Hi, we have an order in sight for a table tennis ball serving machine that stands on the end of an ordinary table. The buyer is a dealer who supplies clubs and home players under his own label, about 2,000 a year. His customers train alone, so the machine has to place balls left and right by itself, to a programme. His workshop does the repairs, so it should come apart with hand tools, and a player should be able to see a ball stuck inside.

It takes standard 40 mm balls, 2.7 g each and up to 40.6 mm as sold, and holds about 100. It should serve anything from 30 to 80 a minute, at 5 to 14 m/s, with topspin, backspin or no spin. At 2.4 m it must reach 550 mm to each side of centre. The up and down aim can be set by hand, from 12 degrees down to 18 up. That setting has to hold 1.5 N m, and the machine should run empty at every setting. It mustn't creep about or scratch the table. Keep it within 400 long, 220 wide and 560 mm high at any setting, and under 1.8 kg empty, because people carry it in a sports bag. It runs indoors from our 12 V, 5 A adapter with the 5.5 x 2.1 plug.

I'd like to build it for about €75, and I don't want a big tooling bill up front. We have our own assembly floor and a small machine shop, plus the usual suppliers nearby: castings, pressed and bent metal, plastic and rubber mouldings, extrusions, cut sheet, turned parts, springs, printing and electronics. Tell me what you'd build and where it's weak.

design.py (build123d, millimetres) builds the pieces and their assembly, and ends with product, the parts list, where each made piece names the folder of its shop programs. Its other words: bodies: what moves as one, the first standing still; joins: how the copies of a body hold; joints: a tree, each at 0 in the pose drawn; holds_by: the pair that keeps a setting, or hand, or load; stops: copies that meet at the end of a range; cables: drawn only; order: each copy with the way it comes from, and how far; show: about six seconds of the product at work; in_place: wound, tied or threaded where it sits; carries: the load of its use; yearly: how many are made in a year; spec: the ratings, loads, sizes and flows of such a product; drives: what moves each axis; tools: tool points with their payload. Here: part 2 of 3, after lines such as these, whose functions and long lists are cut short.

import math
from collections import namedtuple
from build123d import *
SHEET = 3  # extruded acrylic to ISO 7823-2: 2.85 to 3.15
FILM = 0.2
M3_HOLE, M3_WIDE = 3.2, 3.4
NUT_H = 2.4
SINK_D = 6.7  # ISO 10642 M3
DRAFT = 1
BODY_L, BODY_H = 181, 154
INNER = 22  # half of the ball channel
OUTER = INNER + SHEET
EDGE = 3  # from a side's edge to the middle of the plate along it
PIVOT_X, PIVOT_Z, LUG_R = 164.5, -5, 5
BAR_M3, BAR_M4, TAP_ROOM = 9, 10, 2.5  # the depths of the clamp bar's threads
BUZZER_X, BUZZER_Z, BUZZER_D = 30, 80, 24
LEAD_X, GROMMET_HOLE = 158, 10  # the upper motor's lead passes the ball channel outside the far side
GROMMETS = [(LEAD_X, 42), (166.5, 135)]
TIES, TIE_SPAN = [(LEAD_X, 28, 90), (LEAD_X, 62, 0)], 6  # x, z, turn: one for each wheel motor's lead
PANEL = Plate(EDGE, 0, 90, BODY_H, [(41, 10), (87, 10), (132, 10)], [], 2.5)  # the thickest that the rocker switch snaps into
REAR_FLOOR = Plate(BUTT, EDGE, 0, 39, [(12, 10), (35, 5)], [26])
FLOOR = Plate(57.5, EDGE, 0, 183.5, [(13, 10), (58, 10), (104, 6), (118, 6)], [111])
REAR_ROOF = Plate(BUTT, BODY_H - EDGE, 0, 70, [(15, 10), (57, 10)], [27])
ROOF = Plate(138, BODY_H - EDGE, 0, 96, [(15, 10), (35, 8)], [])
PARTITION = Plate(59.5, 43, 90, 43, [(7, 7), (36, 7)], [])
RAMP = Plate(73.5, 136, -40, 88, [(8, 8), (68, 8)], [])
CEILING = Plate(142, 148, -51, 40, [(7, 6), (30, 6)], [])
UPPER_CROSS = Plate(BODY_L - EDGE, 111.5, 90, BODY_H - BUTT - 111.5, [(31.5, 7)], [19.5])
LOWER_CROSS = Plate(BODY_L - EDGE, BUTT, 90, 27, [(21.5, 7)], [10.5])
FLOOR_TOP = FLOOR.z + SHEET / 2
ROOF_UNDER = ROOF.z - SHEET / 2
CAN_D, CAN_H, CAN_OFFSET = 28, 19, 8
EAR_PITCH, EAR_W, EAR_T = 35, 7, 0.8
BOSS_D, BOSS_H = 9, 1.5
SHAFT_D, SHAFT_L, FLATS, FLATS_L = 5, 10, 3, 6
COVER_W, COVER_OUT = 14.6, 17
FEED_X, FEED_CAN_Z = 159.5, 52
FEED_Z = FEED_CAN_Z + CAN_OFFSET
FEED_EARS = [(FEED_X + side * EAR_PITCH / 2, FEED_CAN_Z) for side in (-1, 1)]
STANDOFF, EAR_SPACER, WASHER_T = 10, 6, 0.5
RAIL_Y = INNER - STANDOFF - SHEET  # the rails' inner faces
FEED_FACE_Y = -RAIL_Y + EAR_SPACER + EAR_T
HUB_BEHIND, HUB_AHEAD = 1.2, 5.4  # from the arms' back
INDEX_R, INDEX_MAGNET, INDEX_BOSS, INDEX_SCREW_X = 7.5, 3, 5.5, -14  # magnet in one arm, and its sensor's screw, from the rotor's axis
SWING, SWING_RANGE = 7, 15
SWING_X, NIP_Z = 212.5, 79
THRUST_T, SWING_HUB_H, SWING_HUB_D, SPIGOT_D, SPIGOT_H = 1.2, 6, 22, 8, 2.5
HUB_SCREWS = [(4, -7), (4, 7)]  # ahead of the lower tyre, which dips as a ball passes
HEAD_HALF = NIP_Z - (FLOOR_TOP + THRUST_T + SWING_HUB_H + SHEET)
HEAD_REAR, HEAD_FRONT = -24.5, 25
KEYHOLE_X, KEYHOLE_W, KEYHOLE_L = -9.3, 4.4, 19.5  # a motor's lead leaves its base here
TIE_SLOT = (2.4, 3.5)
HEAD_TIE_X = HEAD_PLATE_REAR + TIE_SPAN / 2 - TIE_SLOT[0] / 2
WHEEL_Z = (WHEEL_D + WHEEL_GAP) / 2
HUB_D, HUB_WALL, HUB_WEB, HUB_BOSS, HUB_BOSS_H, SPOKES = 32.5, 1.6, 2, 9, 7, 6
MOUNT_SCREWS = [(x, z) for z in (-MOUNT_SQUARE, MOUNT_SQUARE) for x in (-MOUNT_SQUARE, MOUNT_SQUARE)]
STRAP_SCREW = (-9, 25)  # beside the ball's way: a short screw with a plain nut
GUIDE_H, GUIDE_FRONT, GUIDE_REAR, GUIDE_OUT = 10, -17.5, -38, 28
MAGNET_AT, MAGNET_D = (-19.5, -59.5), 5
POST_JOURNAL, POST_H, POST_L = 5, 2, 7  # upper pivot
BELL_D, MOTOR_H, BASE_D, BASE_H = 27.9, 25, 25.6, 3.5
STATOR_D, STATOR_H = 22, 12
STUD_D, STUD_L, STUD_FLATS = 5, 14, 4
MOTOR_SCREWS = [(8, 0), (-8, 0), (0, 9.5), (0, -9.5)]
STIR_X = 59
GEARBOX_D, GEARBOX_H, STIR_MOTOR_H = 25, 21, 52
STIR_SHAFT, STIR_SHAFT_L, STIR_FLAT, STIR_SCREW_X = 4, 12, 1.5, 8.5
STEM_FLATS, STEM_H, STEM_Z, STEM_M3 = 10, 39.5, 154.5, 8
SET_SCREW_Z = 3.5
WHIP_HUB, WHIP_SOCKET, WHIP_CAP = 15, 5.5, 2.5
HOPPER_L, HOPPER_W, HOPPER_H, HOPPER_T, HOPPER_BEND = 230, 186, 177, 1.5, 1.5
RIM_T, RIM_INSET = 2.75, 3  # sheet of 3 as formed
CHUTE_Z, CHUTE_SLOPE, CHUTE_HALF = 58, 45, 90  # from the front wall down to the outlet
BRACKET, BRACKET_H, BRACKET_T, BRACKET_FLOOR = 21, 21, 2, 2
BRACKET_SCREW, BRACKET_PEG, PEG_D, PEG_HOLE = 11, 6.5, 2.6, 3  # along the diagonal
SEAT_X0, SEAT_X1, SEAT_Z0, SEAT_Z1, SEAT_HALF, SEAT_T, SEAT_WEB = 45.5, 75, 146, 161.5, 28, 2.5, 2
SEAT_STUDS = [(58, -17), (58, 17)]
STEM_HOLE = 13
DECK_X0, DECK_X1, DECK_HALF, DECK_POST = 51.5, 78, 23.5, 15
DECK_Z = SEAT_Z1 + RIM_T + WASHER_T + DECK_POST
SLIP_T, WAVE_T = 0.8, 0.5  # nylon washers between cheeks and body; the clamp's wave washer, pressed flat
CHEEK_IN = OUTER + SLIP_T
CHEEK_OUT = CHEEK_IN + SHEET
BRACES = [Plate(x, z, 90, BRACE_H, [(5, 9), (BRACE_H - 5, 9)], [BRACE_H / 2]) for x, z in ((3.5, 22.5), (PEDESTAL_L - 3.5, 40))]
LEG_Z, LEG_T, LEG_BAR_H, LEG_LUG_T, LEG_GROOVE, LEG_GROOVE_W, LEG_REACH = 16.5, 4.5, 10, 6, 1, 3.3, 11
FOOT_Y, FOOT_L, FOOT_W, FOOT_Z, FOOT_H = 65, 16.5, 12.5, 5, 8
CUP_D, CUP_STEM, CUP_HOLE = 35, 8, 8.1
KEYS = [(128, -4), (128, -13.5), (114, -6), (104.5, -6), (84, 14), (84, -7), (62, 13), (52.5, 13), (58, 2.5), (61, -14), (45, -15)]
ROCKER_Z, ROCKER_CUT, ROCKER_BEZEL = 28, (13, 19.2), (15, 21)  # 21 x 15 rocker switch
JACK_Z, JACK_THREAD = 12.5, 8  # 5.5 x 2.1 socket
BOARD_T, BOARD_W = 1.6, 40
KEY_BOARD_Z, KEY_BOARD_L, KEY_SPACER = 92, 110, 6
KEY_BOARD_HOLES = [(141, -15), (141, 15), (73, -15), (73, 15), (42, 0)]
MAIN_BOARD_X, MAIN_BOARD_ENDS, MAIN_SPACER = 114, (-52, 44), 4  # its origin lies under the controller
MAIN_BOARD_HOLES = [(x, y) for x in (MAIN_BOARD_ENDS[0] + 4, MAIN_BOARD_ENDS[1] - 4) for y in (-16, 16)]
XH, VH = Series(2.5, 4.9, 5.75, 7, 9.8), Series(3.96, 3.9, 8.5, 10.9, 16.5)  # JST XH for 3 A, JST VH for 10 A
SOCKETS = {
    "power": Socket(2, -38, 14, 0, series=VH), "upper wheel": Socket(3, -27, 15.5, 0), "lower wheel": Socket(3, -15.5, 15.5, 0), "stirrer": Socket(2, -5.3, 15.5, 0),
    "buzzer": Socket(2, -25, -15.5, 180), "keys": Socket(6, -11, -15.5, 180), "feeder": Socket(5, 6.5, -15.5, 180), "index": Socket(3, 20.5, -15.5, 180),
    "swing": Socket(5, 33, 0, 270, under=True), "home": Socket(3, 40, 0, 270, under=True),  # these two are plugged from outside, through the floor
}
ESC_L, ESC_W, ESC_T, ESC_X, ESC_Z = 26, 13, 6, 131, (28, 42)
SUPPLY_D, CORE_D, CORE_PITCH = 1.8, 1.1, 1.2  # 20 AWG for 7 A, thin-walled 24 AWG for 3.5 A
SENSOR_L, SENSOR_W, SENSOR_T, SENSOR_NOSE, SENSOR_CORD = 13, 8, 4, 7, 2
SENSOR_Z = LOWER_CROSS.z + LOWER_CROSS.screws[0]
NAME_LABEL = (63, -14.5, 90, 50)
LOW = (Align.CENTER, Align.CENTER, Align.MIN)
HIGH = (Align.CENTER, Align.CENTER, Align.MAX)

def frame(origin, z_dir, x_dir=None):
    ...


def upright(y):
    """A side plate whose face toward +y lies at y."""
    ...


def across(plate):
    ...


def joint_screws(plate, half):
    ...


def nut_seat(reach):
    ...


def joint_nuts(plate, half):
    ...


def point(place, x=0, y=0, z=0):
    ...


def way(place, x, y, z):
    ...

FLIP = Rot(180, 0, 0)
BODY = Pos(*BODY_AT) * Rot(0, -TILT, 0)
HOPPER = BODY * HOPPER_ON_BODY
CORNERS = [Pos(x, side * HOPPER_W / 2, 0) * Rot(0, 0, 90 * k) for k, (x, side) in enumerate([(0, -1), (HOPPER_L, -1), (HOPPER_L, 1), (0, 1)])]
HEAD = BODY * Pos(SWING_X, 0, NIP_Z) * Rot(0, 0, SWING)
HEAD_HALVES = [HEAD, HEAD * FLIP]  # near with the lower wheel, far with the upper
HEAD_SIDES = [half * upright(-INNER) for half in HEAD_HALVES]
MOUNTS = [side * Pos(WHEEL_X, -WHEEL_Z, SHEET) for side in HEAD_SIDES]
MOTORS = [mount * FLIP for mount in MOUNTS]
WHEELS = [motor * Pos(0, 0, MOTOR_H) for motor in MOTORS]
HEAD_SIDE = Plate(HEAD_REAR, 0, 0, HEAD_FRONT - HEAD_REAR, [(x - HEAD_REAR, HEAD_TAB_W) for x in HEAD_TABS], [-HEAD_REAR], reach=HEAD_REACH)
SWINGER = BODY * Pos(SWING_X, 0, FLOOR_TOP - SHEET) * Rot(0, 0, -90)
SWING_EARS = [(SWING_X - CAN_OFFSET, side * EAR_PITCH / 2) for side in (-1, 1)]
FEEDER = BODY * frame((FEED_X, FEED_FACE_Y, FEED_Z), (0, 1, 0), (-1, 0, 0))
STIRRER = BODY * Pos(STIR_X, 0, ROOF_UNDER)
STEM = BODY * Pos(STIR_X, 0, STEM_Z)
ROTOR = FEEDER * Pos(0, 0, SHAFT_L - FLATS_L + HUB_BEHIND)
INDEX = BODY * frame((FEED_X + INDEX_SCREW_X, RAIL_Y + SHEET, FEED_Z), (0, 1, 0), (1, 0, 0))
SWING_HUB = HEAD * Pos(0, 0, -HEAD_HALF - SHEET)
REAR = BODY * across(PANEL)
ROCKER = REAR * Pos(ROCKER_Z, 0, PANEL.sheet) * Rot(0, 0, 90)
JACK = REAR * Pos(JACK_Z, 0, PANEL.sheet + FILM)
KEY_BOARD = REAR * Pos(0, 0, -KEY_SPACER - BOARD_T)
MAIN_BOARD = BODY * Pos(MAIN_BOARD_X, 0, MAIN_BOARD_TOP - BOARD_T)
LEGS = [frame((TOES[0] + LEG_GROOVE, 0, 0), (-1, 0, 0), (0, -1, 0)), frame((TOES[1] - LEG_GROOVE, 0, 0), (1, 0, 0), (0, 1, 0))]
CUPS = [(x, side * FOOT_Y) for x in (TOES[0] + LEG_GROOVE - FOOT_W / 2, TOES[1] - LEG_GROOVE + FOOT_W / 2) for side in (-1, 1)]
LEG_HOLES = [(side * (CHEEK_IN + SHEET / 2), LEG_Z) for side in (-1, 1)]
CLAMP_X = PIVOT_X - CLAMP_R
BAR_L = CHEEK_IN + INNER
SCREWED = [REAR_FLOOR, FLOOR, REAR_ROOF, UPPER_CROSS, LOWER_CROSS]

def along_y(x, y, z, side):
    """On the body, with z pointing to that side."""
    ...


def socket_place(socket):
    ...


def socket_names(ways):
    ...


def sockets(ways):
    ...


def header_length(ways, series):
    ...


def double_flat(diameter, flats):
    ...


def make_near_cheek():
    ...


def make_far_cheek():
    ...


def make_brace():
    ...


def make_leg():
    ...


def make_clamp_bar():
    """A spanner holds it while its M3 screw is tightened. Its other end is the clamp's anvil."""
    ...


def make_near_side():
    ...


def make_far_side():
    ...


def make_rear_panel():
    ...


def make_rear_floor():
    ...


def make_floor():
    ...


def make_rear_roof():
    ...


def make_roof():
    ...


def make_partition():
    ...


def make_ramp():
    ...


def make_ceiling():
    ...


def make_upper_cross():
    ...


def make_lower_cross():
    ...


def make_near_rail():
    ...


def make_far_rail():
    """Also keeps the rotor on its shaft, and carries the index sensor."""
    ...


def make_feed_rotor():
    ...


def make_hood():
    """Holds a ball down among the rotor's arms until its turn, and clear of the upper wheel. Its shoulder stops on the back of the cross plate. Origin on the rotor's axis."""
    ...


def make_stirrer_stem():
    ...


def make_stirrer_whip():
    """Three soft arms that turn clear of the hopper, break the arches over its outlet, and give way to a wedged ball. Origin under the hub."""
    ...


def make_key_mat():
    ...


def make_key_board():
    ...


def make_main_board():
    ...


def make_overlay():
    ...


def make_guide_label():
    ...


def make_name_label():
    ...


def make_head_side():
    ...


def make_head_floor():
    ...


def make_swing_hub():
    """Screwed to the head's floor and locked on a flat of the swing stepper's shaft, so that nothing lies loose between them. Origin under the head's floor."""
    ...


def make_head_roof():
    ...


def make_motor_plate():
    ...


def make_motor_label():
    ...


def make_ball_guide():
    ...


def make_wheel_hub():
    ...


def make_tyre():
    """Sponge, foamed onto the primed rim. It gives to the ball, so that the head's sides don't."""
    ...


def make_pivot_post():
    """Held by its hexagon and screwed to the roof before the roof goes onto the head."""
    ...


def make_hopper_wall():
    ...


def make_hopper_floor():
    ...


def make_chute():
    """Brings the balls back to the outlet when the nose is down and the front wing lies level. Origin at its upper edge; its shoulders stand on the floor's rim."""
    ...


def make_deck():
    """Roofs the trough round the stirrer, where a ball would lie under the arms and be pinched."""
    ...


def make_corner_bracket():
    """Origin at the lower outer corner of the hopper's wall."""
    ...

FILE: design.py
def seat_block():
    with BuildPart() as block:
        with BuildSketch(Plane.XY.offset(SEAT_Z0)), Locations(((SEAT_X0 + SEAT_X1) / 2, 0)):
            RectangleRounded(SEAT_X1 - SEAT_X0, 2 * SEAT_HALF, 0.8)
        extrude(amount=SEAT_Z1 - SEAT_Z0, taper=DRAFT)
    return block.part


def make_hopper_seat():
    """Straddles the body's sides."""
    web, lean = SEAT_Z1 - SEAT_WEB, math.tan(math.radians(DRAFT))
    inside = lambda z: SEAT_HALF - SEAT_T - (z - SEAT_Z0) * lean
    with BuildPart() as seat:
        add(seat_block())
        with BuildSketch(Plane.YZ):
            Polygon((-inside(SEAT_Z0), SEAT_Z0), (inside(SEAT_Z0), SEAT_Z0), (inside(BODY_H), BODY_H), (-inside(BODY_H), BODY_H), align=None)
            with Locations((-14, BODY_H), (14, BODY_H)):
                Trapezoid(11, 8, 90 - 3 * DRAFT)  # windows in the rear wall
        extrude(amount=SEAT_X1 + 1, mode=Mode.SUBTRACT)
        with BuildSketch(Plane.XY.offset(BODY_H)):  # hollow, but for two ribs that stand on the sides
            with Locations((SEAT_X0 + SEAT_WEB, 0)):
                Rectangle(SEAT_X1 - SEAT_X0 - 2 * SEAT_WEB, 2 * inside(BODY_H), align=(Align.MIN, Align.CENTER))
                Rectangle(2 * (SEAT_X1 - SEAT_X0), 2 * (INNER - 2), align=(Align.MIN, Align.CENTER))
        extrude(amount=web - BODY_H, taper=DRAFT, mode=Mode.SUBTRACT)
        stand = ROOF_UNDER + SHEET + NUT_H
        with Locations(*[(x, y, stand) for x, y in SEAT_STUDS]):
            Cone(3.2, 3.3, web - stand, align=LOW)
            Cone(M3_WIDE / 2 + 0.1, M3_WIDE / 2, SEAT_Z1 - stand, align=LOW, mode=Mode.SUBTRACT)
        with Locations((STIR_X, 0, web)):
            Cylinder(STEM_HOLE / 2, 6, mode=Mode.SUBTRACT)
    return seat.part


# ================================================================ bought units
def make_stepper():
    with BuildPart() as motor:
        with Locations((0, -CAN_OFFSET)):
            Cylinder(CAN_D / 2, CAN_H, align=HIGH)
        fillet(motor.edges().group_by(Axis.Z)[0], 0.8)
        with BuildSketch(), Locations((0, -CAN_OFFSET)):
            SlotOverall(EAR_PITCH + EAR_W, EAR_W)
            with GridLocations(EAR_PITCH, 0, 2, 1):
                Circle(2.1, mode=Mode.SUBTRACT)
        extrude(amount=-EAR_T)
        with Locations((0, -CAN_OFFSET - COVER_OUT, 1 - CAN_H)):
            Box(COVER_W, COVER_OUT, CAN_H - 2.5, align=(Align.CENTER, Align.MIN, Align.MIN))  # wire cover
        Cylinder(BOSS_D / 2, BOSS_H, align=LOW)
        Cylinder(SHAFT_D / 2 + 0.05, 12, mode=Mode.SUBTRACT)
    return motor.part


def make_stepper_shaft():
    with BuildPart() as shaft:
        with Locations((0, 0, SHAFT_L - FLATS_L)):
            Cylinder(SHAFT_D / 2, 9.5, align=HIGH)
        extrude(double_flat(SHAFT_D, FLATS), SHAFT_L)
        chamfer(shaft.edges().group_by(Axis.Z)[-1], 0.3)
    return shaft.part


def make_motor_base():
    with BuildPart() as base:
        with BuildSketch():
            Circle(BASE_D / 2)
            with PolarLocations(BASE_D / 2, 4, 45):
                Circle(BASE_D * 0.17, mode=Mode.SUBTRACT)
            with Locations(*MOTOR_SCREWS):
                Circle(3 / 2, mode=Mode.SUBTRACT)
        extrude(amount=BASE_H)
        Cylinder(STATOR_D * 0.2, MOTOR_H - 3, align=LOW)  # bearing tube
        Hole(STATOR_D * 0.1 + 0.1)
    return base.part


def make_motor_windings():
    with BuildPart() as stator:
        with Locations((0, 0, (BASE_H + MOTOR_H - 2.6) / 2)):
            Cylinder(STATOR_D / 2, STATOR_H)
            Cylinder(STATOR_D / 2 - 1, MOTOR_H - 3.4 - BASE_H)
            Cylinder(STATOR_D * 0.2, MOTOR_H, mode=Mode.SUBTRACT)
            with PolarLocations(STATOR_D * 0.42, 12):
                Box(STATOR_D * 0.3, STATOR_D * 0.04, MOTOR_H, mode=Mode.SUBTRACT)
    return stator.part


def make_motor_bell():
    with BuildPart() as bell:
        with BuildSketch(Plane.XY.offset(BASE_H + 0.5)):
            Circle(BELL_D / 2)
            Circle(STATOR_D / 2 + 0.25, mode=Mode.SUBTRACT)  # steel ring with its magnets
        extrude(amount=MOTOR_H - BASE_H - 1.5)
        with BuildSketch(Plane.XY.offset(MOTOR_H - 2.5)):
            Circle(BELL_D / 2)
            with PolarLocations(8.8, 6, 30):
                RectangleRounded(4.4, 4.8, 0.9, mode=Mode.SUBTRACT)
        extrude(amount=1.5)
        with Locations((0, 0, MOTOR_H)):
            Cylinder(6, 2.5, align=HIGH)  # seat
            Cylinder(STATOR_D * 0.1, MOTOR_H - 0.5, align=HIGH)
        with BuildSketch(Plane.XY.offset(MOTOR_H)):
            add(double_flat(STUD_D, STUD_FLATS))
        extrude(amount=STUD_L)
        chamfer(bell.edges().group_by(Axis.Z)[-1].filter_by(GeomType.CIRCLE), 0.3)
    return bell.part


def make_stirrer_motor():
    with BuildPart() as motor:
        Cylinder(GEARBOX_D / 2, GEARBOX_H, align=HIGH)
        Cylinder(GEARBOX_D / 2 - 0.3, STIR_MOTOR_H, align=HIGH)
        fillet(motor.edges().group_by(Axis.Z)[0], 1)
        Cylinder(7 / 2, 2.5, align=LOW)
        with GridLocations(2 * STIR_SCREW_X, 0, 2, 1):
            Cylinder(3 / 2, 5, align=HIGH, mode=Mode.SUBTRACT)
        with Locations((0, 0, -STIR_MOTOR_H)), GridLocations(0, 18, 1, 2):
            Box(2, 0.4, 3, align=HIGH)  # terminals
        Cylinder(STIR_SHAFT / 2 + 0.05, 16, mode=Mode.SUBTRACT)
    return motor.part


def make_stirrer_shaft():
    with BuildPart() as shaft:
        with Locations((0, 0, STIR_SHAFT_L)):
            Cylinder(STIR_SHAFT / 2 - 0.015, STIR_SHAFT_L + 7.5, align=HIGH)
        chamfer(shaft.edges().group_by(Axis.Z)[-1], 0.3)
        with Locations((0, -STIR_FLAT, STIR_SHAFT_L)):
            Box(STIR_SHAFT, STIR_SHAFT, 8, align=(Align.CENTER, Align.MAX, Align.MAX), mode=Mode.SUBTRACT)
    return shaft.part


def make_switch_housing():
    end, wide = ROCKER_CUT[1] / 2 - 0.2, ROCKER_CUT[0] - 0.3
    with BuildPart() as housing:
        Box(*ROCKER_BEZEL[::-1], 2, align=LOW)
        fillet(housing.edges().filter_by(Axis.Z), 1)
        chamfer(housing.faces().sort_by(Axis.Z)[-1].edges(), 0.5)
        Box(2 * end, wide, 12.5, align=HIGH)
        with BuildSketch(Plane.XZ):  # snap wedges
            Polygon((end - 0.1, -PANEL.sheet), (end + 0.7, -PANEL.sheet - 0.1), (end - 0.1, -8.5), align=None)
            mirror(about=Plane.YZ)
        extrude(amount=3, both=True)
        with Locations((0, 0, -4.6)):
            Box(16.9, 11.3, 10, align=LOW, mode=Mode.SUBTRACT)
        with Locations(frame((0, 0, 1), (0, 1, 0))):
            Cylinder(0.65, 12.2, mode=Mode.SUBTRACT)
        with Locations((0, 0, -12.5), (7, 0, -12.5)):
            Box(0.8, 4.8, 7.5, align=HIGH)  # push-on tabs
    return housing.part


def make_switch_rocker():
    r, rise = 8.3, 8.3 * math.tan(math.radians(10))
    with BuildPart() as rocker:
        with BuildSketch(Plane.XZ), Locations(Pos(0, 1) * Rot(0, 0, 10)):
            Circle(r)
            Polygon((-r, -2), (r, -2), (r, 1.3 + rise), (0, 1.3), (-r, 1.3 + rise), align=None, mode=Mode.INTERSECT)
        extrude(amount=5.5, both=True)
        with Locations(frame((0, 0, 1), (0, 1, 0))):
            Cylinder(0.6, 12.1)
    return rocker.part


def make_power_socket():
    with BuildPart() as socket:
        Cylinder(4.8, 4.5, align=LOW)
        chamfer(socket.edges().group_by(Axis.Z)[-1], 0.4)
        Cylinder(JACK_THREAD / 2, 9, align=HIGH)
        with Locations((0, 0, -5)):
            Cylinder(5.8 / 2, 10, align=LOW, mode=Mode.SUBTRACT)
            Cylinder(2 / 2, 8, align=LOW)
        with Locations((0, 0, -9), (0, 2.8, -9)):
            Box(2, 0.4, 4, align=HIGH)  # tags of pin and sleeve
    return socket.part


def make_buzzer():
    with BuildPart() as buzzer:
        Cylinder(BUZZER_D / 2 - 0.1, 10, align=HIGH)
        chamfer(buzzer.edges().group_by(Axis.Z)[-1], 0.8)
        with BuildSketch():
            Circle(7)
            Circle(6, mode=Mode.SUBTRACT)
            Circle(4)
        extrude(amount=-0.7, mode=Mode.SUBTRACT)
        Cylinder(2.2, 4, align=HIGH, mode=Mode.SUBTRACT)  # sound hole
    return buzzer.part


def make_hall_sensor():
    with BuildPart() as sensor:
        with BuildSketch():
            with Locations((SENSOR_NOSE - SENSOR_L / 2, 0)):
                RectangleRounded(SENSOR_L, SENSOR_W, 1)
            Circle(M3_HOLE / 2, mode=Mode.SUBTRACT)
        extrude(amount=SENSOR_T)
    return sensor.part


def make_speed_controller():
    with BuildPart() as controller:
        Box(ESC_L, ESC_W, ESC_T, align=LOW)
        fillet(controller.edges().filter_by(Axis.X), 1.5)
    return controller.part


def make_key_switch():
    with BuildPart() as switch:
        Box(6, 6, 3.5, align=LOW)
        Cylinder(3.5 / 2, 5, align=LOW)
    return switch.part


def make_header(ways, series=XH):
    long = header_length(ways, series)
    with BuildPart() as header:
        Box(long, series.width, series.height, align=LOW)
        with Locations((0, 0, 2)):
            Box(long - 1.6, series.width - 1.5, series.height, align=LOW, mode=Mode.SUBTRACT)
            with Locations((0, series.width / 2)), GridLocations((ways - 1) * series.pitch, 0, 2, 1):
                Box(1.1, 2, series.height, align=LOW, mode=Mode.SUBTRACT)  # keyways
    return header.part


def make_plug(ways, series=XH):
    long = header_length(ways, series)
    with BuildPart() as plug:
        with Locations((0, 0, series.plug_top)):
            Box(long - 1.7, series.width - 1.6, series.plug_top - 2, align=HIGH)
            Box(long, series.width - 1.6, 1, align=HIGH)
            with Locations((0, series.width / 2 - 0.5)), GridLocations((ways - 1) * series.pitch, 0, 2, 1):
                Box(0.9, 1, series.plug_top - 3, align=HIGH)  # keys
    return plug.part


def make_suction_cup():
    with BuildPart() as cup:
        with BuildSketch(Plane.XZ):
            Polygon((0, 1.5), (CUP_D / 2 - 3, 0), (CUP_D / 2, 0), (CUP_D / 2, 0.5), (7, 3), (5.5, FOOT_Z), (CUP_STEM / 2, FOOT_Z), (CUP_STEM / 2, FOOT_Z + FOOT_H - 1.8),
                    (CUP_STEM / 2 - 0.8, FOOT_Z + FOOT_H - 1), (0, FOOT_Z + FOOT_H - 1), align=None)
        revolve(axis=Axis.Z)
        with Locations(frame((0, 0, FOOT_Z + FOOT_H / 2), (1, 0, 0))):
            Cylinder(M3_HOLE / 2, 2 * CUP_STEM, mode=Mode.SUBTRACT)
    return cup.part


def make_grommet():
    r = GROMMET_HOLE / 2 - 0.1
    with BuildPart() as grommet:
        with BuildSketch(Plane.XZ) as section:
            Polygon((3.5, 1.5), (r + 1.4, 1.5), (r + 1.4, 0), (r, 0), (r, -SHEET - 0.1), (r + 0.6, -SHEET - 0.1), (r - 0.3, -6), (3.8, -6), align=None)
            fillet(section.vertices().group_by(Axis.Y)[-1], 0.7)
        revolve(axis=Axis.Z)
        with Locations((0, 0, -0.5)), PolarLocations(0, 2, 45, 180):
            Box(2 * GROMMET_HOLE, 1.5, 6, align=HIGH, mode=Mode.SUBTRACT)  # four fingers
    return grommet.part


def make_cable_tie(at_edge=False):
    """Drawn tight round a flat lead on z = 0 and the plate under it. Its head stands on the plate, or lies beyond the plate's edge."""
    with BuildPart() as tie:
        with BuildSketch(Plane.XZ), Locations((0, (CORE_D - SHEET) / 2)):
            RectangleRounded(TIE_SPAN - 0.4, SHEET + CORE_D + 2, 1)
            Rectangle(TIE_SPAN - TIE_SLOT[0], SHEET + CORE_D, mode=Mode.SUBTRACT)
        extrude(amount=2.5 / 2, both=True)
        with Locations(frame((TIE_SPAN / 2 - 0.5, 0, -1.2), (1, 0, 0), (0, 0, 1)) if at_edge else Pos(TIE_SPAN / 2 + 0.7, 0, 0)):
            Box(3.6, 4.7, 5, align=LOW)  # head
    return tie.part


# ================================================================ standard parts
def make_pan_screw(length):
    with BuildPart() as screw:
        Cylinder(2.8, 2.4, align=LOW)
        fillet(screw.edges().group_by(Axis.Z)[-1], 1.3)
        with Locations((0, 0, 2.4)), PolarLocations(0, 2, angular_range=180):
            Box(3, 0.7, 1.4, align=HIGH, mode=Mode.SUBTRACT)
        Cylinder(3 / 2, length, align=HIGH)
        chamfer(screw.edges().group_by(Axis.Z)[0], 0.35)
    return screw.part


def make_hex_socket_screw(profile, key):
    with BuildPart() as screw:
        with BuildSketch(Plane.XZ):
            Polygon(*profile, align=None)
        revolve(axis=Axis.Z)
        with BuildSketch(Plane.XY.offset(profile[-1][1])):
            RegularPolygon(key / 2, 6, major_radius=False)
        extrude(amount=-1.2, mode=Mode.SUBTRACT)
    return screw.part


def make_sunk_screw(length):
    return make_hex_socket_screw([(0, -length), (1.5, -length), (1.5, 1.5 - SINK_D / 2), (SINK_D / 2, 0), (0, 0)], 2)


def make_button_screw(length):
    return make_hex_socket_screw([(0, -length), (1.5, -length), (1.5, 0), (2.85, 0), (2.6, 0.7), (1.3, 1.65), (0, 1.65)], 2)


def make_set_screw(length):
    return make_hex_socket_screw([(0, -length), (1.1, -length), (1.5, 0.4 - length), (1.5, 0), (0, 0)], 1.5)


def make_thumb_screw():
    with BuildPart() as screw:
        with Locations((0, 0, 9.5)):
            Cylinder(8, 3.5, align=HIGH)
            with PolarLocations(8, 36):
                Box(0.6, 0.6, 8, rotation=(0, 0, 45), mode=Mode.SUBTRACT)
        Cylinder(4, 6, align=LOW)
        Cylinder(2, 16, align=HIGH)
        chamfer(screw.edges().group_by(Axis.Z)[0], 0.4)
    return screw.part


def make_nut(d=3, flats=5.5, height=NUT_H, collar=0):
    with BuildPart() as nut:
        with BuildSketch():
            RegularPolygon(flats / 2, 6, major_radius=False)
        extrude(amount=height)
        if collar:
            Cylinder(flats / 2 - 0.2, height + collar, align=LOW)
        Hole(d / 2)
    return nut.part


def make_standoff(length):
    with BuildPart() as standoff:
        Cylinder(0.59 * 5.5, length, align=LOW)
        chamfer(standoff.edges().filter_by(GeomType.CIRCLE), 0.08 * 5.5)
        with BuildSketch():
            RegularPolygon(5.5 / 2, 6, major_radius=False, rotation=30)
        extrude(amount=length, mode=Mode.INTERSECT)
        Hole(3 / 2)
    return standoff.part


def make_ring(bore, outside, height):
    with BuildPart() as ring:
        Cylinder(outside / 2, height, align=LOW)
        if bore:
            Hole(bore / 2)
    return ring.part


if __name__ == "__main__":
    nut, lock_nut, wheel_nut, standoff = make_nut(), make_nut(collar=1.6), make_nut(STUD_D, 8, 4.7, 1.5), make_standoff(STANDOFF)
    washer, small_washer, slip_washer, clamp_washer = make_ring(3.2, 7, WASHER_T), make_ring(3.2, 6, WASHER_T), make_ring(3.2, 9, SLIP_T), make_ring(4.3, 9, SLIP_T)
    deck_post, button_screw = make_standoff(DECK_POST), {length: make_button_screw(length) for length in (6, 8, 10)}
    screw = {length: make_pan_screw(length) for length in (6, 8, 10, 12, 14, 16, 20)}
    motor_screw, panel_screw = make_sunk_screw(6), make_sunk_screw(14)
    spacer = {length: make_ring(3.2, 6, length) for length in (MAIN_SPACER, EAR_SPACER, KEY_SPACER)}
    header, xh_plug = {n: make_header(n) for n in (2, 3, 5, 6)}, {n: make_plug(n) for n in (2, 3, 5, 6)}
    brace, leg, cup, grommet, tie = make_brace(), make_leg(), make_suction_cup(), make_grommet(), make_cable_tie()
    stepper, stepper_shaft, hall_sensor, edge_tie = make_stepper(), make_stepper_shaft(), make_hall_sensor(), make_cable_tie(at_edge=True)
    head_side, motor_plate, motor_label, guide = make_head_side(), make_motor_plate(), make_motor_label(), make_ball_guide()
    base, windings, bell, hub, tyre = make_motor_base(), make_motor_windings(), make_motor_bell(), make_wheel_hub(), make_tyre()
    bracket, name_label, controller, key_switch = make_corner_bracket(), make_name_label(), make_speed_controller(), make_key_switch()
    body_screws = [BODY * across(plate) * place for plate in SCREWED for place in joint_screws(plate, INNER)]
    sensor = body_screws.pop(-2)

    assembly = Compound(children=[
        upright(-CHEEK_IN) * make_near_cheek(),  # Near cheek-1
        upright(CHEEK_OUT) * make_far_cheek(),  # Far cheek-1
        *[across(plate) * brace for plate in BRACES],  # Brace
        *[across(plate) * place * screw[12] for plate in BRACES for place in joint_screws(plate, CHEEK_IN)],  # Brace screw
        *[across(plate) * place * nut for plate in BRACES for place in joint_nuts(plate, CHEEK_IN)],  # Brace nut
        *[place * leg for place in LEGS],  # Leg
        *[place * Pos(*hole, LEG_LUG_T) * screw[16] for place in LEGS for hole in LEG_HOLES],  # Leg screw
        *[place * Pos(*hole, LEG_GROOVE - nut_seat(LEG_REACH)) * FLIP * nut for place in LEGS for hole in LEG_HOLES],  # Leg nut
        *[Pos(x, y, 0) * cup for x, y in CUPS],  # Suction cup
        *[frame((x - FOOT_W / 2, y, FOOT_Z + FOOT_H / 2), (-1, 0, 0)) * screw[16] for x, y in CUPS],  # Cup screw
        *[frame((x + FOOT_W / 2, y, FOOT_Z + FOOT_H / 2), (1, 0, 0), (0, 1, 0)) * nut for x, y in CUPS],  # Cup nut
        *[along_y(PIVOT_X, side * CHEEK_OUT, PIVOT_Z, side) * screw[14] for side in (-1, 1)],  # Pivot screw
        *[along_y(PIVOT_X, side * OUTER, PIVOT_Z, side) * slip_washer for side in (-1, 1)],  # Pivot washer
        *[along_y(PIVOT_X, side * (INNER - 0.1), PIVOT_Z, -side) * lock_nut for side in (-1, 1)],  # Pivot nut
        along_y(CLAMP_X, -CHEEK_IN, PIVOT_Z, 1) * make_clamp_bar(),  # Clamp bar-1
        along_y(CLAMP_X, -CHEEK_OUT, PIVOT_Z, -1) * screw[10],  # Bar screw-1
        along_y(CLAMP_X, CHEEK_OUT, PIVOT_Z, 1) * clamp_washer,  # Clamp washer-1
        along_y(CLAMP_X, CHEEK_OUT + SLIP_T, PIVOT_Z, 1) * make_ring(4.3, 9, WAVE_T),  # Wave washer-1
        along_y(CLAMP_X, OUTER, PIVOT_Z, 1) * clamp_washer,  # Friction washer-1
        along_y(CLAMP_X, CHEEK_OUT + SLIP_T + WAVE_T, PIVOT_Z, 1) * make_thumb_screw(),  # Thumb screw-1

        BODY * upright(-INNER) * make_near_side(),  # Near side-1
        BODY * upright(OUTER) * make_far_side(),  # Far side-1
        REAR * make_rear_panel(),  # Rear panel-1
        BODY * across(REAR_FLOOR) * make_rear_floor(),  # Rear floor-1
        BODY * across(FLOOR) * make_floor(),  # Floor-1
        BODY * across(REAR_ROOF) * make_rear_roof(),  # Rear roof-1
        BODY * across(ROOF) * make_roof(),  # Roof-1
        BODY * across(PARTITION) * make_partition(),  # Partition-1
        BODY * across(RAMP) * make_ramp(),  # Ramp-1
        BODY * across(CEILING) * make_ceiling(),  # Ceiling-1
        BODY * across(UPPER_CROSS) * make_upper_cross(),  # Upper cross plate-1
        BODY * across(LOWER_CROSS) * make_lower_cross(),  # Lower cross plate-1
        *[place * screw[12] for place in body_screws],  # Body screw
        *[BODY * across(plate) * place * nut for plate in SCREWED for place in joint_nuts(plate, INNER)],  # Body nut
        BODY * upright(-OUTER) * make_guide_label(),  # Guide label-1
        *[BODY * upright(y) * Pos(*NAME_LABEL[:2]) * name_label for y in (-OUTER, OUTER + FILM)],  # Name label
        along_y(BUZZER_X, 0.3 - OUTER, BUZZER_Z, -1) * make_buzzer(),  # Buzzer-1
        BODY * upright(-OUTER) * Pos(LOWER_CROSS.x, SENSOR_Z) * hall_sensor,  # Home sensor-1
        sensor * Pos(0, 0, SENSOR_T) * screw[16],  # Sensor screw-1

        REAR * Pos(0, 0, PANEL.sheet) * make_overlay(),  # Overlay-1
        REAR * make_key_mat(),  # Key mat-1
        KEY_BOARD * make_key_board(),  # Key board-1
        *[KEY_BOARD * Pos(*key, BOARD_T) * key_switch for key in KEYS],  # Key switch
        *[REAR * Pos(*hole, PANEL.sheet) * panel_screw for hole in KEY_BOARD_HOLES],  # Panel screw
        *[REAR * Pos(*hole, -KEY_SPACER) * spacer[KEY_SPACER] for hole in KEY_BOARD_HOLES],  # Panel spacer
        *[KEY_BOARD * Pos(*hole) * FLIP * nut for hole in KEY_BOARD_HOLES],  # Panel nut
        ROCKER * make_switch_housing(),  # Power switch-1
        ROCKER * make_switch_rocker(),  # Rocker-1
        JACK * make_power_socket(),  # Power socket-1
        REAR * Pos(JACK_Z, 0, -2) * Rot(0, 0, 90) * make_nut(JACK_THREAD, 11, 2),  # Socket nut-1
        MAIN_BOARD * make_main_board(),  # Main board-1
        *[MAIN_BOARD * Pos(*hole, BOARD_T) * screw[12] for hole in MAIN_BOARD_HOLES],  # Board screw
        *[MAIN_BOARD * Pos(*hole, -MAIN_SPACER) * spacer[MAIN_SPACER] for hole in MAIN_BOARD_HOLES],  # Board spacer
        *[MAIN_BOARD * Pos(*hole, -MAIN_SPACER - SHEET) * FLIP * nut for hole in MAIN_BOARD_HOLES],  # Board nut
        socket_place(SOCKETS["power"]) * make_header(2, VH),  # Power header-1
        socket_place(SOCKETS["power"]) * make_plug(2, VH),  # Power plug-1
        *[place * header[2] for place in sockets(2)],  # Header 2-way
        *[place * header[3] for place in sockets(3)],  # Header 3-way
        *[place * header[5] for place in sockets(5)],  # Header 5-way
        *[place * header[6] for place in sockets(6)],  # Header 6-way
        *[place * xh_plug[2] for place in sockets(2)],  # Plug 2-way
        *[place * xh_plug[3] for place in sockets(3)],  # Plug 3-way
        *[place * xh_plug[5] for place in sockets(5)],  # Plug 5-way
        *[place * xh_plug[6] for place in sockets(6)],  # Plug 6-way
        *[BODY * upright(INNER) * Pos(ESC_X, z) * controller for z in ESC_Z],  # Speed controller
        *[along_y(x, OUTER, z, 1) * grommet for x, z in GROMMETS],  # Grommet
        *[along_y(x, y, z, side) * Rot(0, 0, turn + 90) * tie for (x, z, turn), y, side in zip(TIES, (INNER, OUTER), (-1, 1))],  # Cable tie

        FEEDER * stepper,  # Feed stepper-1
        FEEDER * stepper_shaft,  # Feed shaft-1
        ROTOR * make_feed_rotor(),  # Feed rotor-1
        ROTOR * Pos(INDEX_R, 0, HUB_AHEAD - INDEX_MAGNET) * make_ring(0, INDEX_MAGNET, INDEX_MAGNET),  # Index magnet-1
        INDEX * hall_sensor,  # Index sensor-1
        INDEX * Pos(0, 0, -SHEET) * FLIP * button_screw[10],  # Index screw-1
        INDEX * Pos(0, 0, SENSOR_T) * nut,  # Index nut-1
        BODY * upright(-RAIL_Y) * Pos(FEED_X, FEED_Z) * make_near_rail(),  # Near rail-1
        BODY * upright(RAIL_Y + SHEET) * Pos(FEED_X, FEED_Z) * make_far_rail(),  # Far rail-1
        BODY * upright(SHEET / 2) * Pos(FEED_X, FEED_Z) * make_hood(),  # Hood-1
        *[along_y(x, side * INNER, z, -side) * standoff for side in (-1, 1) for x, z in FEED_EARS],  # Standoff
        *[along_y(x, side * OUTER, z, side) * screw[8] for side in (-1, 1) for x, z in FEED_EARS],  # Standoff screw
        *[along_y(x, -RAIL_Y, z, 1) * spacer[EAR_SPACER] for x, z in FEED_EARS],  # Ear spacer
        *[along_y(x, FEED_FACE_Y, z, 1) * small_washer for x, z in FEED_EARS],  # Ear washer
        *[along_y(x, FEED_FACE_Y + WASHER_T, z, 1) * screw[14] for x, z in FEED_EARS],  # Ear screw
        *[along_y(x, RAIL_Y, z, -1) * button_screw[6] for x, z in FEED_EARS],  # Rail screw

        STIRRER * make_stirrer_motor(),  # Stirrer motor-1
        STIRRER * make_stirrer_shaft(),  # Stirrer shaft-1
        *[STIRRER * Pos(side * STIR_SCREW_X, 0, SHEET) * screw[6] for side in (-1, 1)],  # Stirrer screw
        STEM * make_stirrer_stem(),  # Stirrer stem-1
        STEM * frame((0, -STIR_FLAT - 4, SET_SCREW_Z), (0, -1, 0)) * make_set_screw(4),  # Set screw-1
        STEM * Pos(0, 0, STEM_H - WHIP_SOCKET) * make_stirrer_whip(),  # Stirrer whip-1
        STEM * Pos(0, 0, STEM_H + WHIP_CAP) * washer,  # Whip washer-1
        STEM * Pos(0, 0, STEM_H + WHIP_CAP + WASHER_T) * button_screw[8],  # Whip screw-1

        SWINGER * stepper,  # Swing stepper-1
        SWINGER * Rot(0, 0, SWING) * stepper_shaft,  # Swing shaft-1
        *[BODY * Pos(*ear, FLOOR_TOP - SHEET - EAR_T) * FLIP * small_washer for ear in SWING_EARS],  # Swing washer
        *[BODY * Pos(*ear, FLOOR_TOP) * screw[10] for ear in SWING_EARS],  # Swing screw
        *[BODY * Pos(*ear, FLOOR_TOP - SHEET - EAR_T - WASHER_T) * FLIP * lock_nut for ear in SWING_EARS],  # Swing nut
        BODY * Pos(SWING_X, 0, FLOOR_TOP) * make_ring(5.3, 15, THRUST_T),  # Thrust washer-1
        SWING_HUB * make_swing_hub(),  # Swing hub-1
        SWING_HUB * frame((FLATS / 2 + 8, 0, -SWING_HUB_H / 2), (1, 0, 0)) * make_set_screw(8),  # Hub set screw-1
        *[SWING_HUB * Pos(*hole, SHEET) * button_screw[8] for hole in HUB_SCREWS],  # Hub screw
        BODY * Pos(SWING_X, 0, ROOF_UNDER) * make_pivot_post(),  # Pivot post-1
        BODY * Pos(SWING_X, 0, ROOF_UNDER + SHEET) * screw[8],  # Post screw-1

        *[place * head_side for place in HEAD_SIDES],  # Head side
        HEAD * Pos(0, 0, -HEAD_HALF - SHEET) * make_head_floor(),  # Head floor-1
        HEAD * Pos(0, 0, HEAD_HALF) * make_head_roof(),  # Head roof-1
        *[side * Pos(HEAD_REAR, 0) * place * screw[10] for side in HEAD_SIDES for place in joint_screws(HEAD_SIDE, HEAD_HALF)],  # Head screw
        *[side * Pos(HEAD_REAR, 0) * place * nut for side in HEAD_SIDES for place in joint_nuts(HEAD_SIDE, HEAD_HALF)],  # Head nut
        *[half * Pos(0, 0, -GUIDE_H / 2) * guide for half in HEAD_HALVES],  # Ball guide
        *[half * frame((HEAD_TIE_X, 0, -HEAD_HALF - SHEET), (0, 0, -1), (-1, 0, 0)) * edge_tie for half in HEAD_HALVES],  # Head tie

        HEAD_SIDES[0] * Pos(*MAGNET_AT) * make_ring(0, MAGNET_D, SHEET),  # Home magnet-1
        *[mount * motor_plate for mount in MOUNTS],  # Motor plate
        *[mount * Pos(*hole, SHEET) * screw[12] for mount in MOUNTS for hole in MOUNT_SCREWS],  # Plate screw
        *[mount * Pos(*hole, -SHEET) * FLIP * Rot(0, 0, 90) * lock_nut for mount in MOUNTS for hole in MOUNT_SCREWS],  # Plate nut
        *[mount * Pos(*STRAP_SCREW, SHEET) * screw[10] for mount in MOUNTS],  # Strap screw
        *[mount * Pos(*STRAP_SCREW, -SHEET) * FLIP * Rot(0, 0, 90) * nut for mount in MOUNTS],  # Strap nut
        *[mount * Pos(*hole, SHEET) * motor_screw for mount in MOUNTS for hole in MOTOR_SCREWS],  # Motor screw
        *[mount * Pos(0, 0, SHEET) * motor_label for mount in MOUNTS],  # Motor label
        *[place * base for place in MOTORS],  # Motor base
        *[place * windings for place in MOTORS],  # Motor windings
        *[place * bell for place in MOTORS],  # Motor bell
        *[place * hub for place in WHEELS],  # Wheel hub
        *[place * tyre for place in WHEELS],  # Tyre
        *[place * Pos(0, 0, HUB_BOSS_H) * wheel_nut for place in WHEELS],  # Wheel nut

        BODY * make_hopper_seat(),  # Hopper seat-1
        *[BODY * Pos(*stud, ROOF_UNDER) * FLIP * screw[20] for stud in SEAT_STUDS],  # Seat screw
        *[BODY * Pos(*stud, ROOF_UNDER + SHEET) * nut for stud in SEAT_STUDS],  # Seat nut
        *[BODY * Pos(*stud, SEAT_Z1 + RIM_T) * washer for stud in SEAT_STUDS],  # Hopper washer
        *[BODY * Pos(*stud, SEAT_Z1 + RIM_T + WASHER_T) * deck_post for stud in SEAT_STUDS],  # Deck post
        BODY * Pos(0, 0, DECK_Z) * make_deck(),  # Deck-1
        *[BODY * Pos(*stud, DECK_Z + SHEET) * button_screw[8] for stud in SEAT_STUDS],  # Deck screw
        HOPPER * make_hopper_floor(),  # Hopper floor-1
        HOPPER * make_hopper_wall(),  # Hopper wall-1
        HOPPER * Pos(HOPPER_L - HOPPER_T, 0, CHUTE_Z) * Rot(0, -CHUTE_SLOPE, 0) * make_chute(),  # Chute-1
        *[HOPPER * corner * bracket for corner in CORNERS],  # Corner bracket
        *[HOPPER * corner * Pos(BRACKET_SCREW, BRACKET_SCREW, RIM_T) * screw[8] for corner in CORNERS],  # Bracket screw
        *[HOPPER * corner * Pos(BRACKET_SCREW, BRACKET_SCREW, -BRACKET_FLOOR) * FLIP * nut for corner in CORNERS],  # Bracket nut
    ])


# ================================================================ product
def copies(name, *numbers):
    return [f"{name}-{n}" for n in numbers]


def every(name, count):
    return copies(name, *range(1, count + 1))


def put(names, source=None, travel=30):
    step = {"put": [names] if isinstance(names, str) else names}
    return step | {"from": source, "travel": travel} if source else step


def group(name, *steps):
    return {"group": name, "steps": list(steps)}


def made(material, finish, *names, **more):
    return {name: {"folder": name.lower().replace(" ", "_"), "material": material, "finish": finish, **more} for name in names}


def bought(what, *names, **more):
    return {name: {"bought": what, **more} for name in names}


def thread(d, pitch, start, end, male=False):
    return {"male": male, "d": d, "pitch": pitch, "from": list(start), "to": list(end)}


def opposite(direction):
    return [-v for v in direction]


def plug(name):
    """The copy that goes into this socket of the main board."""
    ways = SOCKETS[name].ways
    return "Power plug-1" if SOCKETS[name].series == VH else f"Plug {ways}-way-{socket_names(ways).index(name) + 1}"


def into_plug(name, height, offset=0):
    socket = SOCKETS[name]
    x, y, z = point(BODY.inverse() * socket_place(socket), offset, 0, socket.series.plug_top)
    return [(x, y, height), (x, y, z)]


def stations(body, place, d, corners):
    """Points and headings along these corners, bent at four diameters."""
    corners = [Vector(corner) for corner in corners]
    found = [(corners[0], (corners[1] - corners[0]).normalized())]
    for before, corner, after in zip(corners, corners[1:], corners[2:]):
        come, go = (corner - before).normalized(), (after - corner).normalized()
        cut = 4 * d * math.tan(math.radians(come.get_angle(go)) / 2)
        found += [(corner - come * cut, come), (corner + go * cut, go)]
    found.append((corners[-1], (corners[-1] - corners[-2]).normalized()))
    return [[body, point(place, *at), way(place, *heading)] for at, heading in found]


def wire(d, colour, corners):
    return {"d": d, "finish": f"{colour} plastic", "through": stations("body", BODY, d, corners)}


def shifted(corners, spreads, step):
    """The corners of a core that lies so many pitches beside a ribbon's middle."""
    moved = [Vector(corner) + Vector(spread) * step * CORE_PITCH for corner, spread in zip(corners, spreads)]
    for end, inner in ((0, 1), (-1, -2)):
        heading = (Vector(corners[inner]) - Vector(corners[end])).normalized()
        moved[end] -= heading * (moved[end] - Vector(corners[end])).dot(heading)
    return moved


def ribbon(colours, spread, corners):
    """One core of each colour, side by side along spread."""
    return [wire(CORE_D, colour, shifted(corners, [spread] * len(corners), k - (len(colours) - 1) / 2)) for k, colour in enumerate(colours)]


def phases(half, *runs):
    """A wheel motor's three leads: runs of (spread, corners) in the body, a free bend across the swing joint, and their way on that half of the head."""
    spreads, corners = zip(*[(spread, corner) for spread, run in runs for corner in run])
    cores = [wire(CORE_D, "black", shifted(corners, spreads, step)) for step in (-1, 0, 1)]
    for step, core in zip((-1, 0, 1), cores):
        core["through"] += stations("head", half, CORE_D, shifted(HEAD_LEAD, [(1, 0.4, 0)] * len(HEAD_LEAD), step))
    return cores


def wheel_unit(n):
    inward = way(MOTORS[n - 1], 0, 0, 1)
    outward, screws = opposite(inward), range(len(MOUNT_SCREWS) * (n - 1) + 1, len(MOUNT_SCREWS) * n + 1)
    return [group(f"motor {n}", put(f"Motor plate-{n}"), put([f"Motor base-{n}", f"Motor windings-{n}", f"Motor bell-{n}"], inward, 50),
                  put(copies("Motor screw", *range(4 * n - 3, 4 * n + 1)), outward), put(f"Motor label-{n}", outward)),
            group(f"wheel unit {n}", put(f"Head side-{n}"), put(f"@motor {n}", outward, 50), put([*copies("Plate screw", *screws), f"Strap screw-{n}"], outward),
                  put([*copies("Plate nut", *screws), f"Strap nut-{n}"], inward),
                  put(f"@wheel {n}", inward, 50), put(f"Wheel nut-{n}", inward), put(f"Ball guide-{n}", way(HEAD, -1, 0, 0)),
                  put(copies("Head nut", 2 * n - 1, 2 * n), outward), *[put("Home magnet-1", outward)] * (n == 1))]


def leg_unit(n):
    return group(f"leg {n}", put(f"Leg-{n}"), put(copies("Suction cup", 2 * n - 1, 2 * n), [0, 0, -1]), put(copies("Cup screw", 2 * n - 1, 2 * n), [-1, 0, 0]),
                 put(copies("Cup nut", 2 * n - 1, 2 * n), [1, 0, 0]))


NEAR, FAR = [0, -1, 0], [0, 1, 0]
UP, DOWN, FRONT, BACK = way(BODY, 0, 0, 1), way(BODY, 0, 0, -1), way(BODY, 1, 0, 0), way(BODY, -1, 0, 0)
HOPPER_UP = way(HOPPER, 0, 0, 1)
SMOKED, BLACK, NYLON = "#38181e smoked clear", "black plastic", {"material": "PA6", "finish": "white plastic"}
HEADERS = {ways: len(sockets(ways)) for ways in (2, 3, 5, 6)}
MAIN_PLUGS = [plug(name) for name in SOCKETS]
MAIN_HEADERS = [name.replace("Plug", "Header").replace("plug", "header") for name in MAIN_PLUGS]
FEED_STEPPER = "geared stepper motor 28BYJ-48, 12 V, 1:16"
SWING_STEPPER = "geared stepper motor 28BYJ-48, 12 V, 1:64"
WHEEL_MOTOR = "brushless outrunner motor 2212, 920 KV, 12 V, shaft M5 with flats"
STIRRER_MOTOR = "spur gear motor 25 mm, 12 V, 150 rpm, 0.13 N m, 0.45 A, stall 1.3 A"
HALL_SWITCH = "Hall switch sensor 5 V, 3 mT, flat housing with lead"
ROCKER_SWITCH = "rectangular rocker switch 21 x 15, cut-out 19.2 x 13, 1-pole, 10 A"
TAG_X, TAB_X = EDGE - PANEL.sheet / 2 - FILM + 13, EDGE - PANEL.sheet / 2 + 20  # ends of the socket's tags and the switch's tabs
KEY_PLUG_X = EDGE + PANEL.sheet / 2 + KEY_SPACER + BOARD_T + XH.plug_top
TERMINAL_Z = ROOF_UNDER - STIR_MOTOR_H - 2
HOME_LEAD_X, HOME_LEAD_Y = LOWER_CROSS.x + 1, -OUTER - SENSOR_T / 2
INDEX_LEAD_X, INDEX_LEAD_Y = FEED_X + INDEX_SCREW_X + SENSOR_NOSE - SENSOR_L, RAIL_Y + SHEET + SENSOR_T / 2
TIED_Z = HEAD_HALF + SHEET + CORE_D / 2  # from the nip to a lead on the outside of the head's floor or roof
HEAD_LEAD = [(HEAD_TIE_X - 1.5, 5.5, -TIED_Z), (HEAD_TIE_X, 3.5, -TIED_Z), (HEAD_TIE_X, -9.5, -TIED_Z), (KEYHOLE_X, -15, -58.2), (KEYHOLE_X, -INNER - SHEET / 2, -58.2), (KEYHOLE_X, -INNER - SHEET / 2, -WHEEL_Z - BASE_D / 2)]
STEPPER_CORES = ("blue", "pink", "yellow", "orange", "red")
ESC_Y, ESC_REAR, ESC_FRONT = INNER - ESC_T / 2, ESC_X - ESC_L / 2, ESC_X + ESC_L / 2
TIED_INSIDE, TIED_OUTSIDE, LOOP_Y = INNER - CORE_D / 2, OUTER + CORE_D / 2, OUTER + 4
TOP_X, TOP_Z = GROMMETS[1]

product = {
    "name": "Table tennis ball serving robot",
    "yearly": 2000,
    "pieces": {
        **made("acrylic", SMOKED, "Brace", "Rear floor", "Floor", "Rear roof", "Roof", "Partition",
               "Upper cross plate", "Lower cross plate", "Head side", "Head floor", "Head roof"),
        **made("acrylic", BLACK, "Ramp", "Ceiling", "Near rail", "Far rail", "Ball guide", "Deck"),
        **made("PET", SMOKED, "Near cheek", "Far cheek", "Near side", "Far side"),  # acrylic may crack round the pivot
        **made("PET", SMOKED, "Rear panel"),  # countersinks would craze acrylic
        **made("PET", "clear", "Hopper floor"),  # shows a ball stuck at the outlet
        **made("PET", BLACK, "Motor plate", "Hood"),
        **made("PET", "#c9cacc plastic", "Guide label", "Name label", "Motor label"),
        **made("PET", "#566062 plastic", "Overlay"),
        **made("ABS", BLACK, "Leg", "Corner bracket", "Hopper seat"),
        **made("PP", BLACK, "Hopper wall", "Chute"),
        **made("silicone", "#3c3a8c rubber", "Key mat"),
        **made("foam", "black rubber", "Tyre"),  # microcellular polyurethane, 0.3 g/cm3, 0.12 to 0.16 MPa at 25% compression
        **made("PA6-GF30", BLACK, "Wheel hub"),
        **made("acetal (POM)", BLACK, "Feed rotor"),
        **made("TPU", "black rubber", "Stirrer whip"),  # 85 Shore A
        **made("aluminium 6061-T6", "aluminium", "Stirrer stem",
               threads=[thread(3, 0.5, (0, -STEM_FLATS / 2, SET_SCREW_Z), (0, -STIR_SHAFT / 2, SET_SCREW_Z)), thread(3, 0.5, (0, 0, STEM_H), (0, 0, STEM_H - STEM_M3))]),
        **made("aluminium 6061-T6", "aluminium", "Swing hub", threads=[
            thread(3, 0.5, (SWING_HUB_D / 2, 0, -SWING_HUB_H / 2), (SHAFT_D / 2, 0, -SWING_HUB_H / 2)), *[thread(3, 0.5, (*at, 0), (*at, -SWING_HUB_H)) for at in HUB_SCREWS]]),
        **made("brass C360", "brass", "Clamp bar", threads=[thread(3, 0.5, (0, 0, 0), (0, 0, BAR_M3)), thread(4, 0.7, (0, 0, BAR_L), (0, 0, BAR_L - BAR_M4))]),
        **made("brass C360", "brass", "Pivot post", threads=[thread(3, 0.5, (0, 0, 0), (0, 0, -POST_L))]),
        **made("FR4", "green", "Main board", "Key board"),

        # head, strap, hub, motor, stirrer, whip, deck, index, bar, post and set screws are bought with a nylon locking patch
        **bought("ISO7045 M3x6", "Stirrer screw"),
        **bought("ISO7045 M3x8", "Standoff screw", "Post screw", "Bracket screw"),
        **bought("ISO7045 M3x10", "Bar screw", "Strap screw", "Swing screw", "Head screw"),
        **bought("ISO7045 M3x12", "Brace screw", "Body screw", "Board screw", "Plate screw"),
        **bought("ISO7045 M3x14", "Ear screw", "Pivot screw"),
        **bought("ISO7045 M3x16", "Leg screw", "Cup screw", "Sensor screw"),
        **bought("ISO7045 M3x20", "Seat screw"),
        **bought("ISO10642 M3x6", "Motor screw"),
        **bought("ISO10642 M3x14", "Panel screw"),
        **bought("ISO7380 M3x6", "Rail screw", finish="zinc steel"),
        **bought("ISO7380 M3x8", "Hub screw", "Whip screw", "Deck screw", finish="zinc steel"),
        **bought("ISO7380 M3x10", "Index screw", finish="zinc steel"),
        **bought("ISO4026 M3x4", "Set screw"),
        **bought("ISO4026 M3x8", "Hub set screw"),
        **bought("ISO4032 M3", "Brace nut", "Leg nut", "Cup nut", "Body nut", "Panel nut", "Board nut", "Head nut", "Seat nut", "Bracket nut", "Strap nut", "Index nut"),
        **bought("ISO10511 M3", "Pivot nut", "Swing nut", "Plate nut"),
        **bought("ISO7040 M5", "Wheel nut"),
        **bought("ISO7089 M3", "Hopper washer", "Whip washer"),
        **bought("ISO7092 small washer M3, 3.2 x 6 x 0.5", "Ear washer", "Swing washer", material="steel", finish="zinc steel"),
        **bought("ISO7089 M4", "Clamp washer"),
        **bought("DIN137 M4", "Wave washer"),  # keeps the clamp pressed as its plastics settle
        **bought("MAGNET 5x3", "Home magnet"),
        **bought("MAGNET 3x3", "Index magnet"),
        **bought("self-adhesive plastic washer M4, 4.3 x 9 x 0.8, nylon", "Friction washer", **NYLON),
        **bought("self-adhesive plastic washer M3, 3.2 x 9 x 0.8, wide, nylon", "Pivot washer", **NYLON),
        **bought("plastic washer M5, 5.3 x 15 x 1.2, wide, nylon", "Thrust washer", **NYLON),
        **{k: v for name, length in (("Board spacer", MAIN_SPACER), ("Ear spacer", EAR_SPACER), ("Panel spacer", KEY_SPACER))
           for k, v in bought(f"round spacer M3 x {length}, bore 3.2, outside 6, nylon", name, material="PA6", finish=BLACK).items()},
        **{k: v for name, length in (("Standoff", STANDOFF), ("Deck post", DECK_POST))
           for k, v in bought(f"hexagon standoff M3 x {length}, female-female, 5.5 across flats, brass", name, material="brass", finish="nickel", grams=round(0.176 * length, 2),
                              threads=[thread(3, 0.5, (0, 0, end), (0, 0, length / 2)) for end in (0, length)]).items()},
        **bought("snap bushing for a 10 mm hole, bore 7, 3 mm panel, nylon", "Grommet", material="PA66", finish=BLACK, grams=0.3, flexible=True),
        **bought("cable tie 2.5 x 100, nylon, 80 N", "Cable tie", "Head tie", material="PA66", finish=BLACK, grams=0.3, flexible=True),
        **bought("knurled thumb screw M4 x 16, with collar, head 16 x 9.5", "Thumb screw", material="steel", finish="zinc steel", grams=9,
                 threads=[thread(4, 0.7, (0, 0, 0), (0, 0, -16), male=True)]),
        **bought("suction cup 35 with cross-drilled stem, clear PVC", "Suction cup", material="soft PVC rubber", finish="clear", grams=3),
        **bought(FEED_STEPPER, "Feed stepper", material="steel", finish="zinc steel", grams=38),
        **bought(FEED_STEPPER, "Feed shaft", material="brass", finish="brass", grams=2),
        **bought(SWING_STEPPER, "Swing stepper", material="steel", finish="zinc steel", grams=38),
        **bought(SWING_STEPPER, "Swing shaft", material="brass", finish="brass", grams=2),
        **bought(WHEEL_MOTOR, "Motor base", material="aluminium", finish="black paint", grams=7.4, threads=[thread(3, 0.5, (*at, 0), (*at, BASE_H)) for at in MOTOR_SCREWS]),
        **bought(WHEEL_MOTOR, "Motor windings", material="copper", finish="copper", grams=22.3),
        **bought(WHEEL_MOTOR, "Motor bell", material="steel", finish="black paint", grams=23.3,
                 threads=[thread(STUD_D, 0.8, (0, 0, MOTOR_H), (0, 0, MOTOR_H + STUD_L), male=True)]),
        **bought(STIRRER_MOTOR, "Stirrer motor", material="steel", finish="zinc steel", grams=88,
                 threads=[thread(3, 0.5, (x, 0, 0), (x, 0, -5)) for x in (-STIR_SCREW_X, STIR_SCREW_X)]),
        **bought(STIRRER_MOTOR, "Stirrer shaft", material="steel", finish="steel", grams=2),
        **bought(ROCKER_SWITCH, "Power switch", material="PA6", finish=BLACK, grams=3),
        **bought(ROCKER_SWITCH, "Rocker", material="PA6", finish=BLACK, grams=1),
        **bought("DC panel socket 5.5 x 2.1, M8, 12 V 5 A", "Power socket", material="brass", finish="nickel", grams=4,
                 threads=[thread(JACK_THREAD, 0.75, (0, 0, 0), (0, 0, -9), male=True)]),
        **bought("DC panel socket 5.5 x 2.1, M8, 12 V 5 A", "Socket nut", material="brass", finish="nickel", grams=1, threads=[thread(JACK_THREAD, 0.75, (0, 0, 0), (0, 0, 2))]),
        **bought("piezo buzzer 24 mm, 12 V 15 mA, with leads", "Buzzer", material="ABS", finish=BLACK, grams=5),
        **bought(HALL_SWITCH, "Home sensor", "Index sensor", material="ABS", finish=BLACK, grams=1),
        **bought("brushless speed controller 12 V, supply current limited to 1.6 A, phase current to 3.4 A, in shrink sleeve", "Speed controller", material="PVC", finish=BLACK, grams=7),
        **bought("tact switch 6 x 6 x 5, SMD, 12 V 50 mA", "Key switch", material="PA6", finish=BLACK, grams=0.3),  # its button travels 0.25 under the mat's key
        **bought("JST VH connector 2-way, 10 A, header and plug", "Power header", "Power plug", **NYLON),
        **{k: v for ways in HEADERS for k, v in bought(f"JST XH connector {ways}-way, 3 A, header and plug", f"Header {ways}-way", f"Plug {ways}-way", **NYLON).items()},
    },
    "bodies": {
        "pedestal": ["Near cheek-1", "Far cheek-1"],
        "body": [
            *[f"{name}-1" for name in (
                "Near side", "Far side", "Rear panel", "Rear floor", "Floor", "Rear roof", "Roof", "Partition", "Ramp", "Ceiling", "Upper cross plate", "Lower cross plate",
                "Guide label", "Buzzer", "Home sensor", "Sensor screw", "Overlay", "Key mat", "Key board", "Power switch", "Power socket", "Socket nut", "Main board",
                "Feed stepper", "Near rail", "Far rail", "Hood", "Stirrer motor", "Swing stepper", "Thrust washer", "Pivot post", "Post screw",
                "Index sensor", "Index screw", "Index nut", "Hopper seat", "Hopper floor", "Hopper wall", "Chute", "Deck")],
            *[copy for name in ("Name label", "Speed controller", "Grommet", "Cable tie", "Ear spacer", "Ear washer", "Ear screw", "Rail screw", "Stirrer screw",
                                "Swing washer", "Swing screw", "Swing nut", "Seat screw", "Seat nut", "Hopper washer", "Deck post", "Deck screw") for copy in every(name, 2)],
            *[copy for name in ("Board screw", "Board spacer", "Board nut", "Standoff", "Standoff screw", "Corner bracket", "Bracket screw", "Bracket nut") for copy in every(name, 4)],
            *[copy for name in ("Panel screw", "Panel spacer", "Panel nut") for copy in every(name, len(KEY_BOARD_HOLES))],
            *every("Body screw", 2 * len(SCREWED) - 1), *every("Body nut", 2 * len(SCREWED)), *every("Key switch", len(KEYS)),
            *MAIN_HEADERS, *MAIN_PLUGS, "Header 6-way-2", "Plug 6-way-2"],
        "head": [
            "Swing shaft-1", "Swing hub-1", "Hub set screw-1", "Head floor-1", "Head roof-1", "Home magnet-1",
            *[copy for name in ("Head side", "Ball guide", "Motor plate", "Motor label", "Motor base", "Motor windings", "Strap screw", "Strap nut", "Hub screw", "Head tie") for copy in every(name, 2)],
            *every("Head screw", 4), *every("Head nut", 4), *every("Plate screw", 2 * len(MOUNT_SCREWS)), *every("Plate nut", 2 * len(MOUNT_SCREWS)), *every("Motor screw", 8)],
        "lower wheel": ["Motor bell-1", "Wheel hub-1", "Tyre-1", "Wheel nut-1"],
        "upper wheel": ["Motor bell-2", "Wheel hub-2", "Tyre-2", "Wheel nut-2"],
        "feeder": ["Feed shaft-1", "Feed rotor-1", "Index magnet-1"],
        "stirrer": ["Stirrer shaft-1", "Stirrer stem-1", "Set screw-1", "Stirrer whip-1", "Whip washer-1", "Whip screw-1"],
        "rocker": ["Rocker-1"],
    },
    "joins": [
        # labels, overlay and the tilt's nylon washers are self-adhesive, and the speed controllers sit on foam tape
        *[[label, plate, "glue"] for label, plate in (("Guide label-1", "Near side-1"), ("Name label-1", "Near side-1"), ("Name label-2", "Far side-1"), ("Overlay-1", "Rear panel-1"),
                                                      ("Motor label-1", "Motor plate-1"), ("Motor label-2", "Motor plate-2"),
                                                      ("Pivot washer-1", "Near cheek-1"), ("Pivot washer-2", "Far cheek-1"), ("Friction washer-1", "Far cheek-1"))],
        *[[controller, "Far side-1", "glue"] for controller in every("Speed controller", 2)],
        *[[f"{a}-{n}", f"{b}-{n}", how] for a, b, how in (("Ball guide", "Head side", "glue"), ("Tyre", "Wheel hub", "overmould")) for n in (1, 2)],
        ["Hood-1", "Upper cross plate-1", "glue"],
        ["Buzzer-1", "Near side-1", "glue"],
        ["Home magnet-1", "Head side-1", "glue"],
        *[[grommet, "Far side-1", "snap"] for grommet in every("Grommet", 2)],
        *[[tie, "Far side-1", "tie"] for tie in every("Cable tie", 2)],
        ["Head tie-1", "Head floor-1", "tie"],
        ["Head tie-2", "Head roof-1", "tie"],
        ["Index magnet-1", "Feed rotor-1", "press"],
        ["Power switch-1", "Rear panel-1", "snap"],
        ["Chute-1", "Hopper wall-1", "weld"],  # a hot-air fillet along its upper edge
        *[["Hopper wall-1", bracket, "rests"] for bracket in every("Corner bracket", 4)],
        *[[header, "Main board-1", "solder"] for header in MAIN_HEADERS],
        *[[part, "Key board-1", "solder"] for part in ("Header 6-way-2", *every("Key switch", len(KEYS)))],
    ],
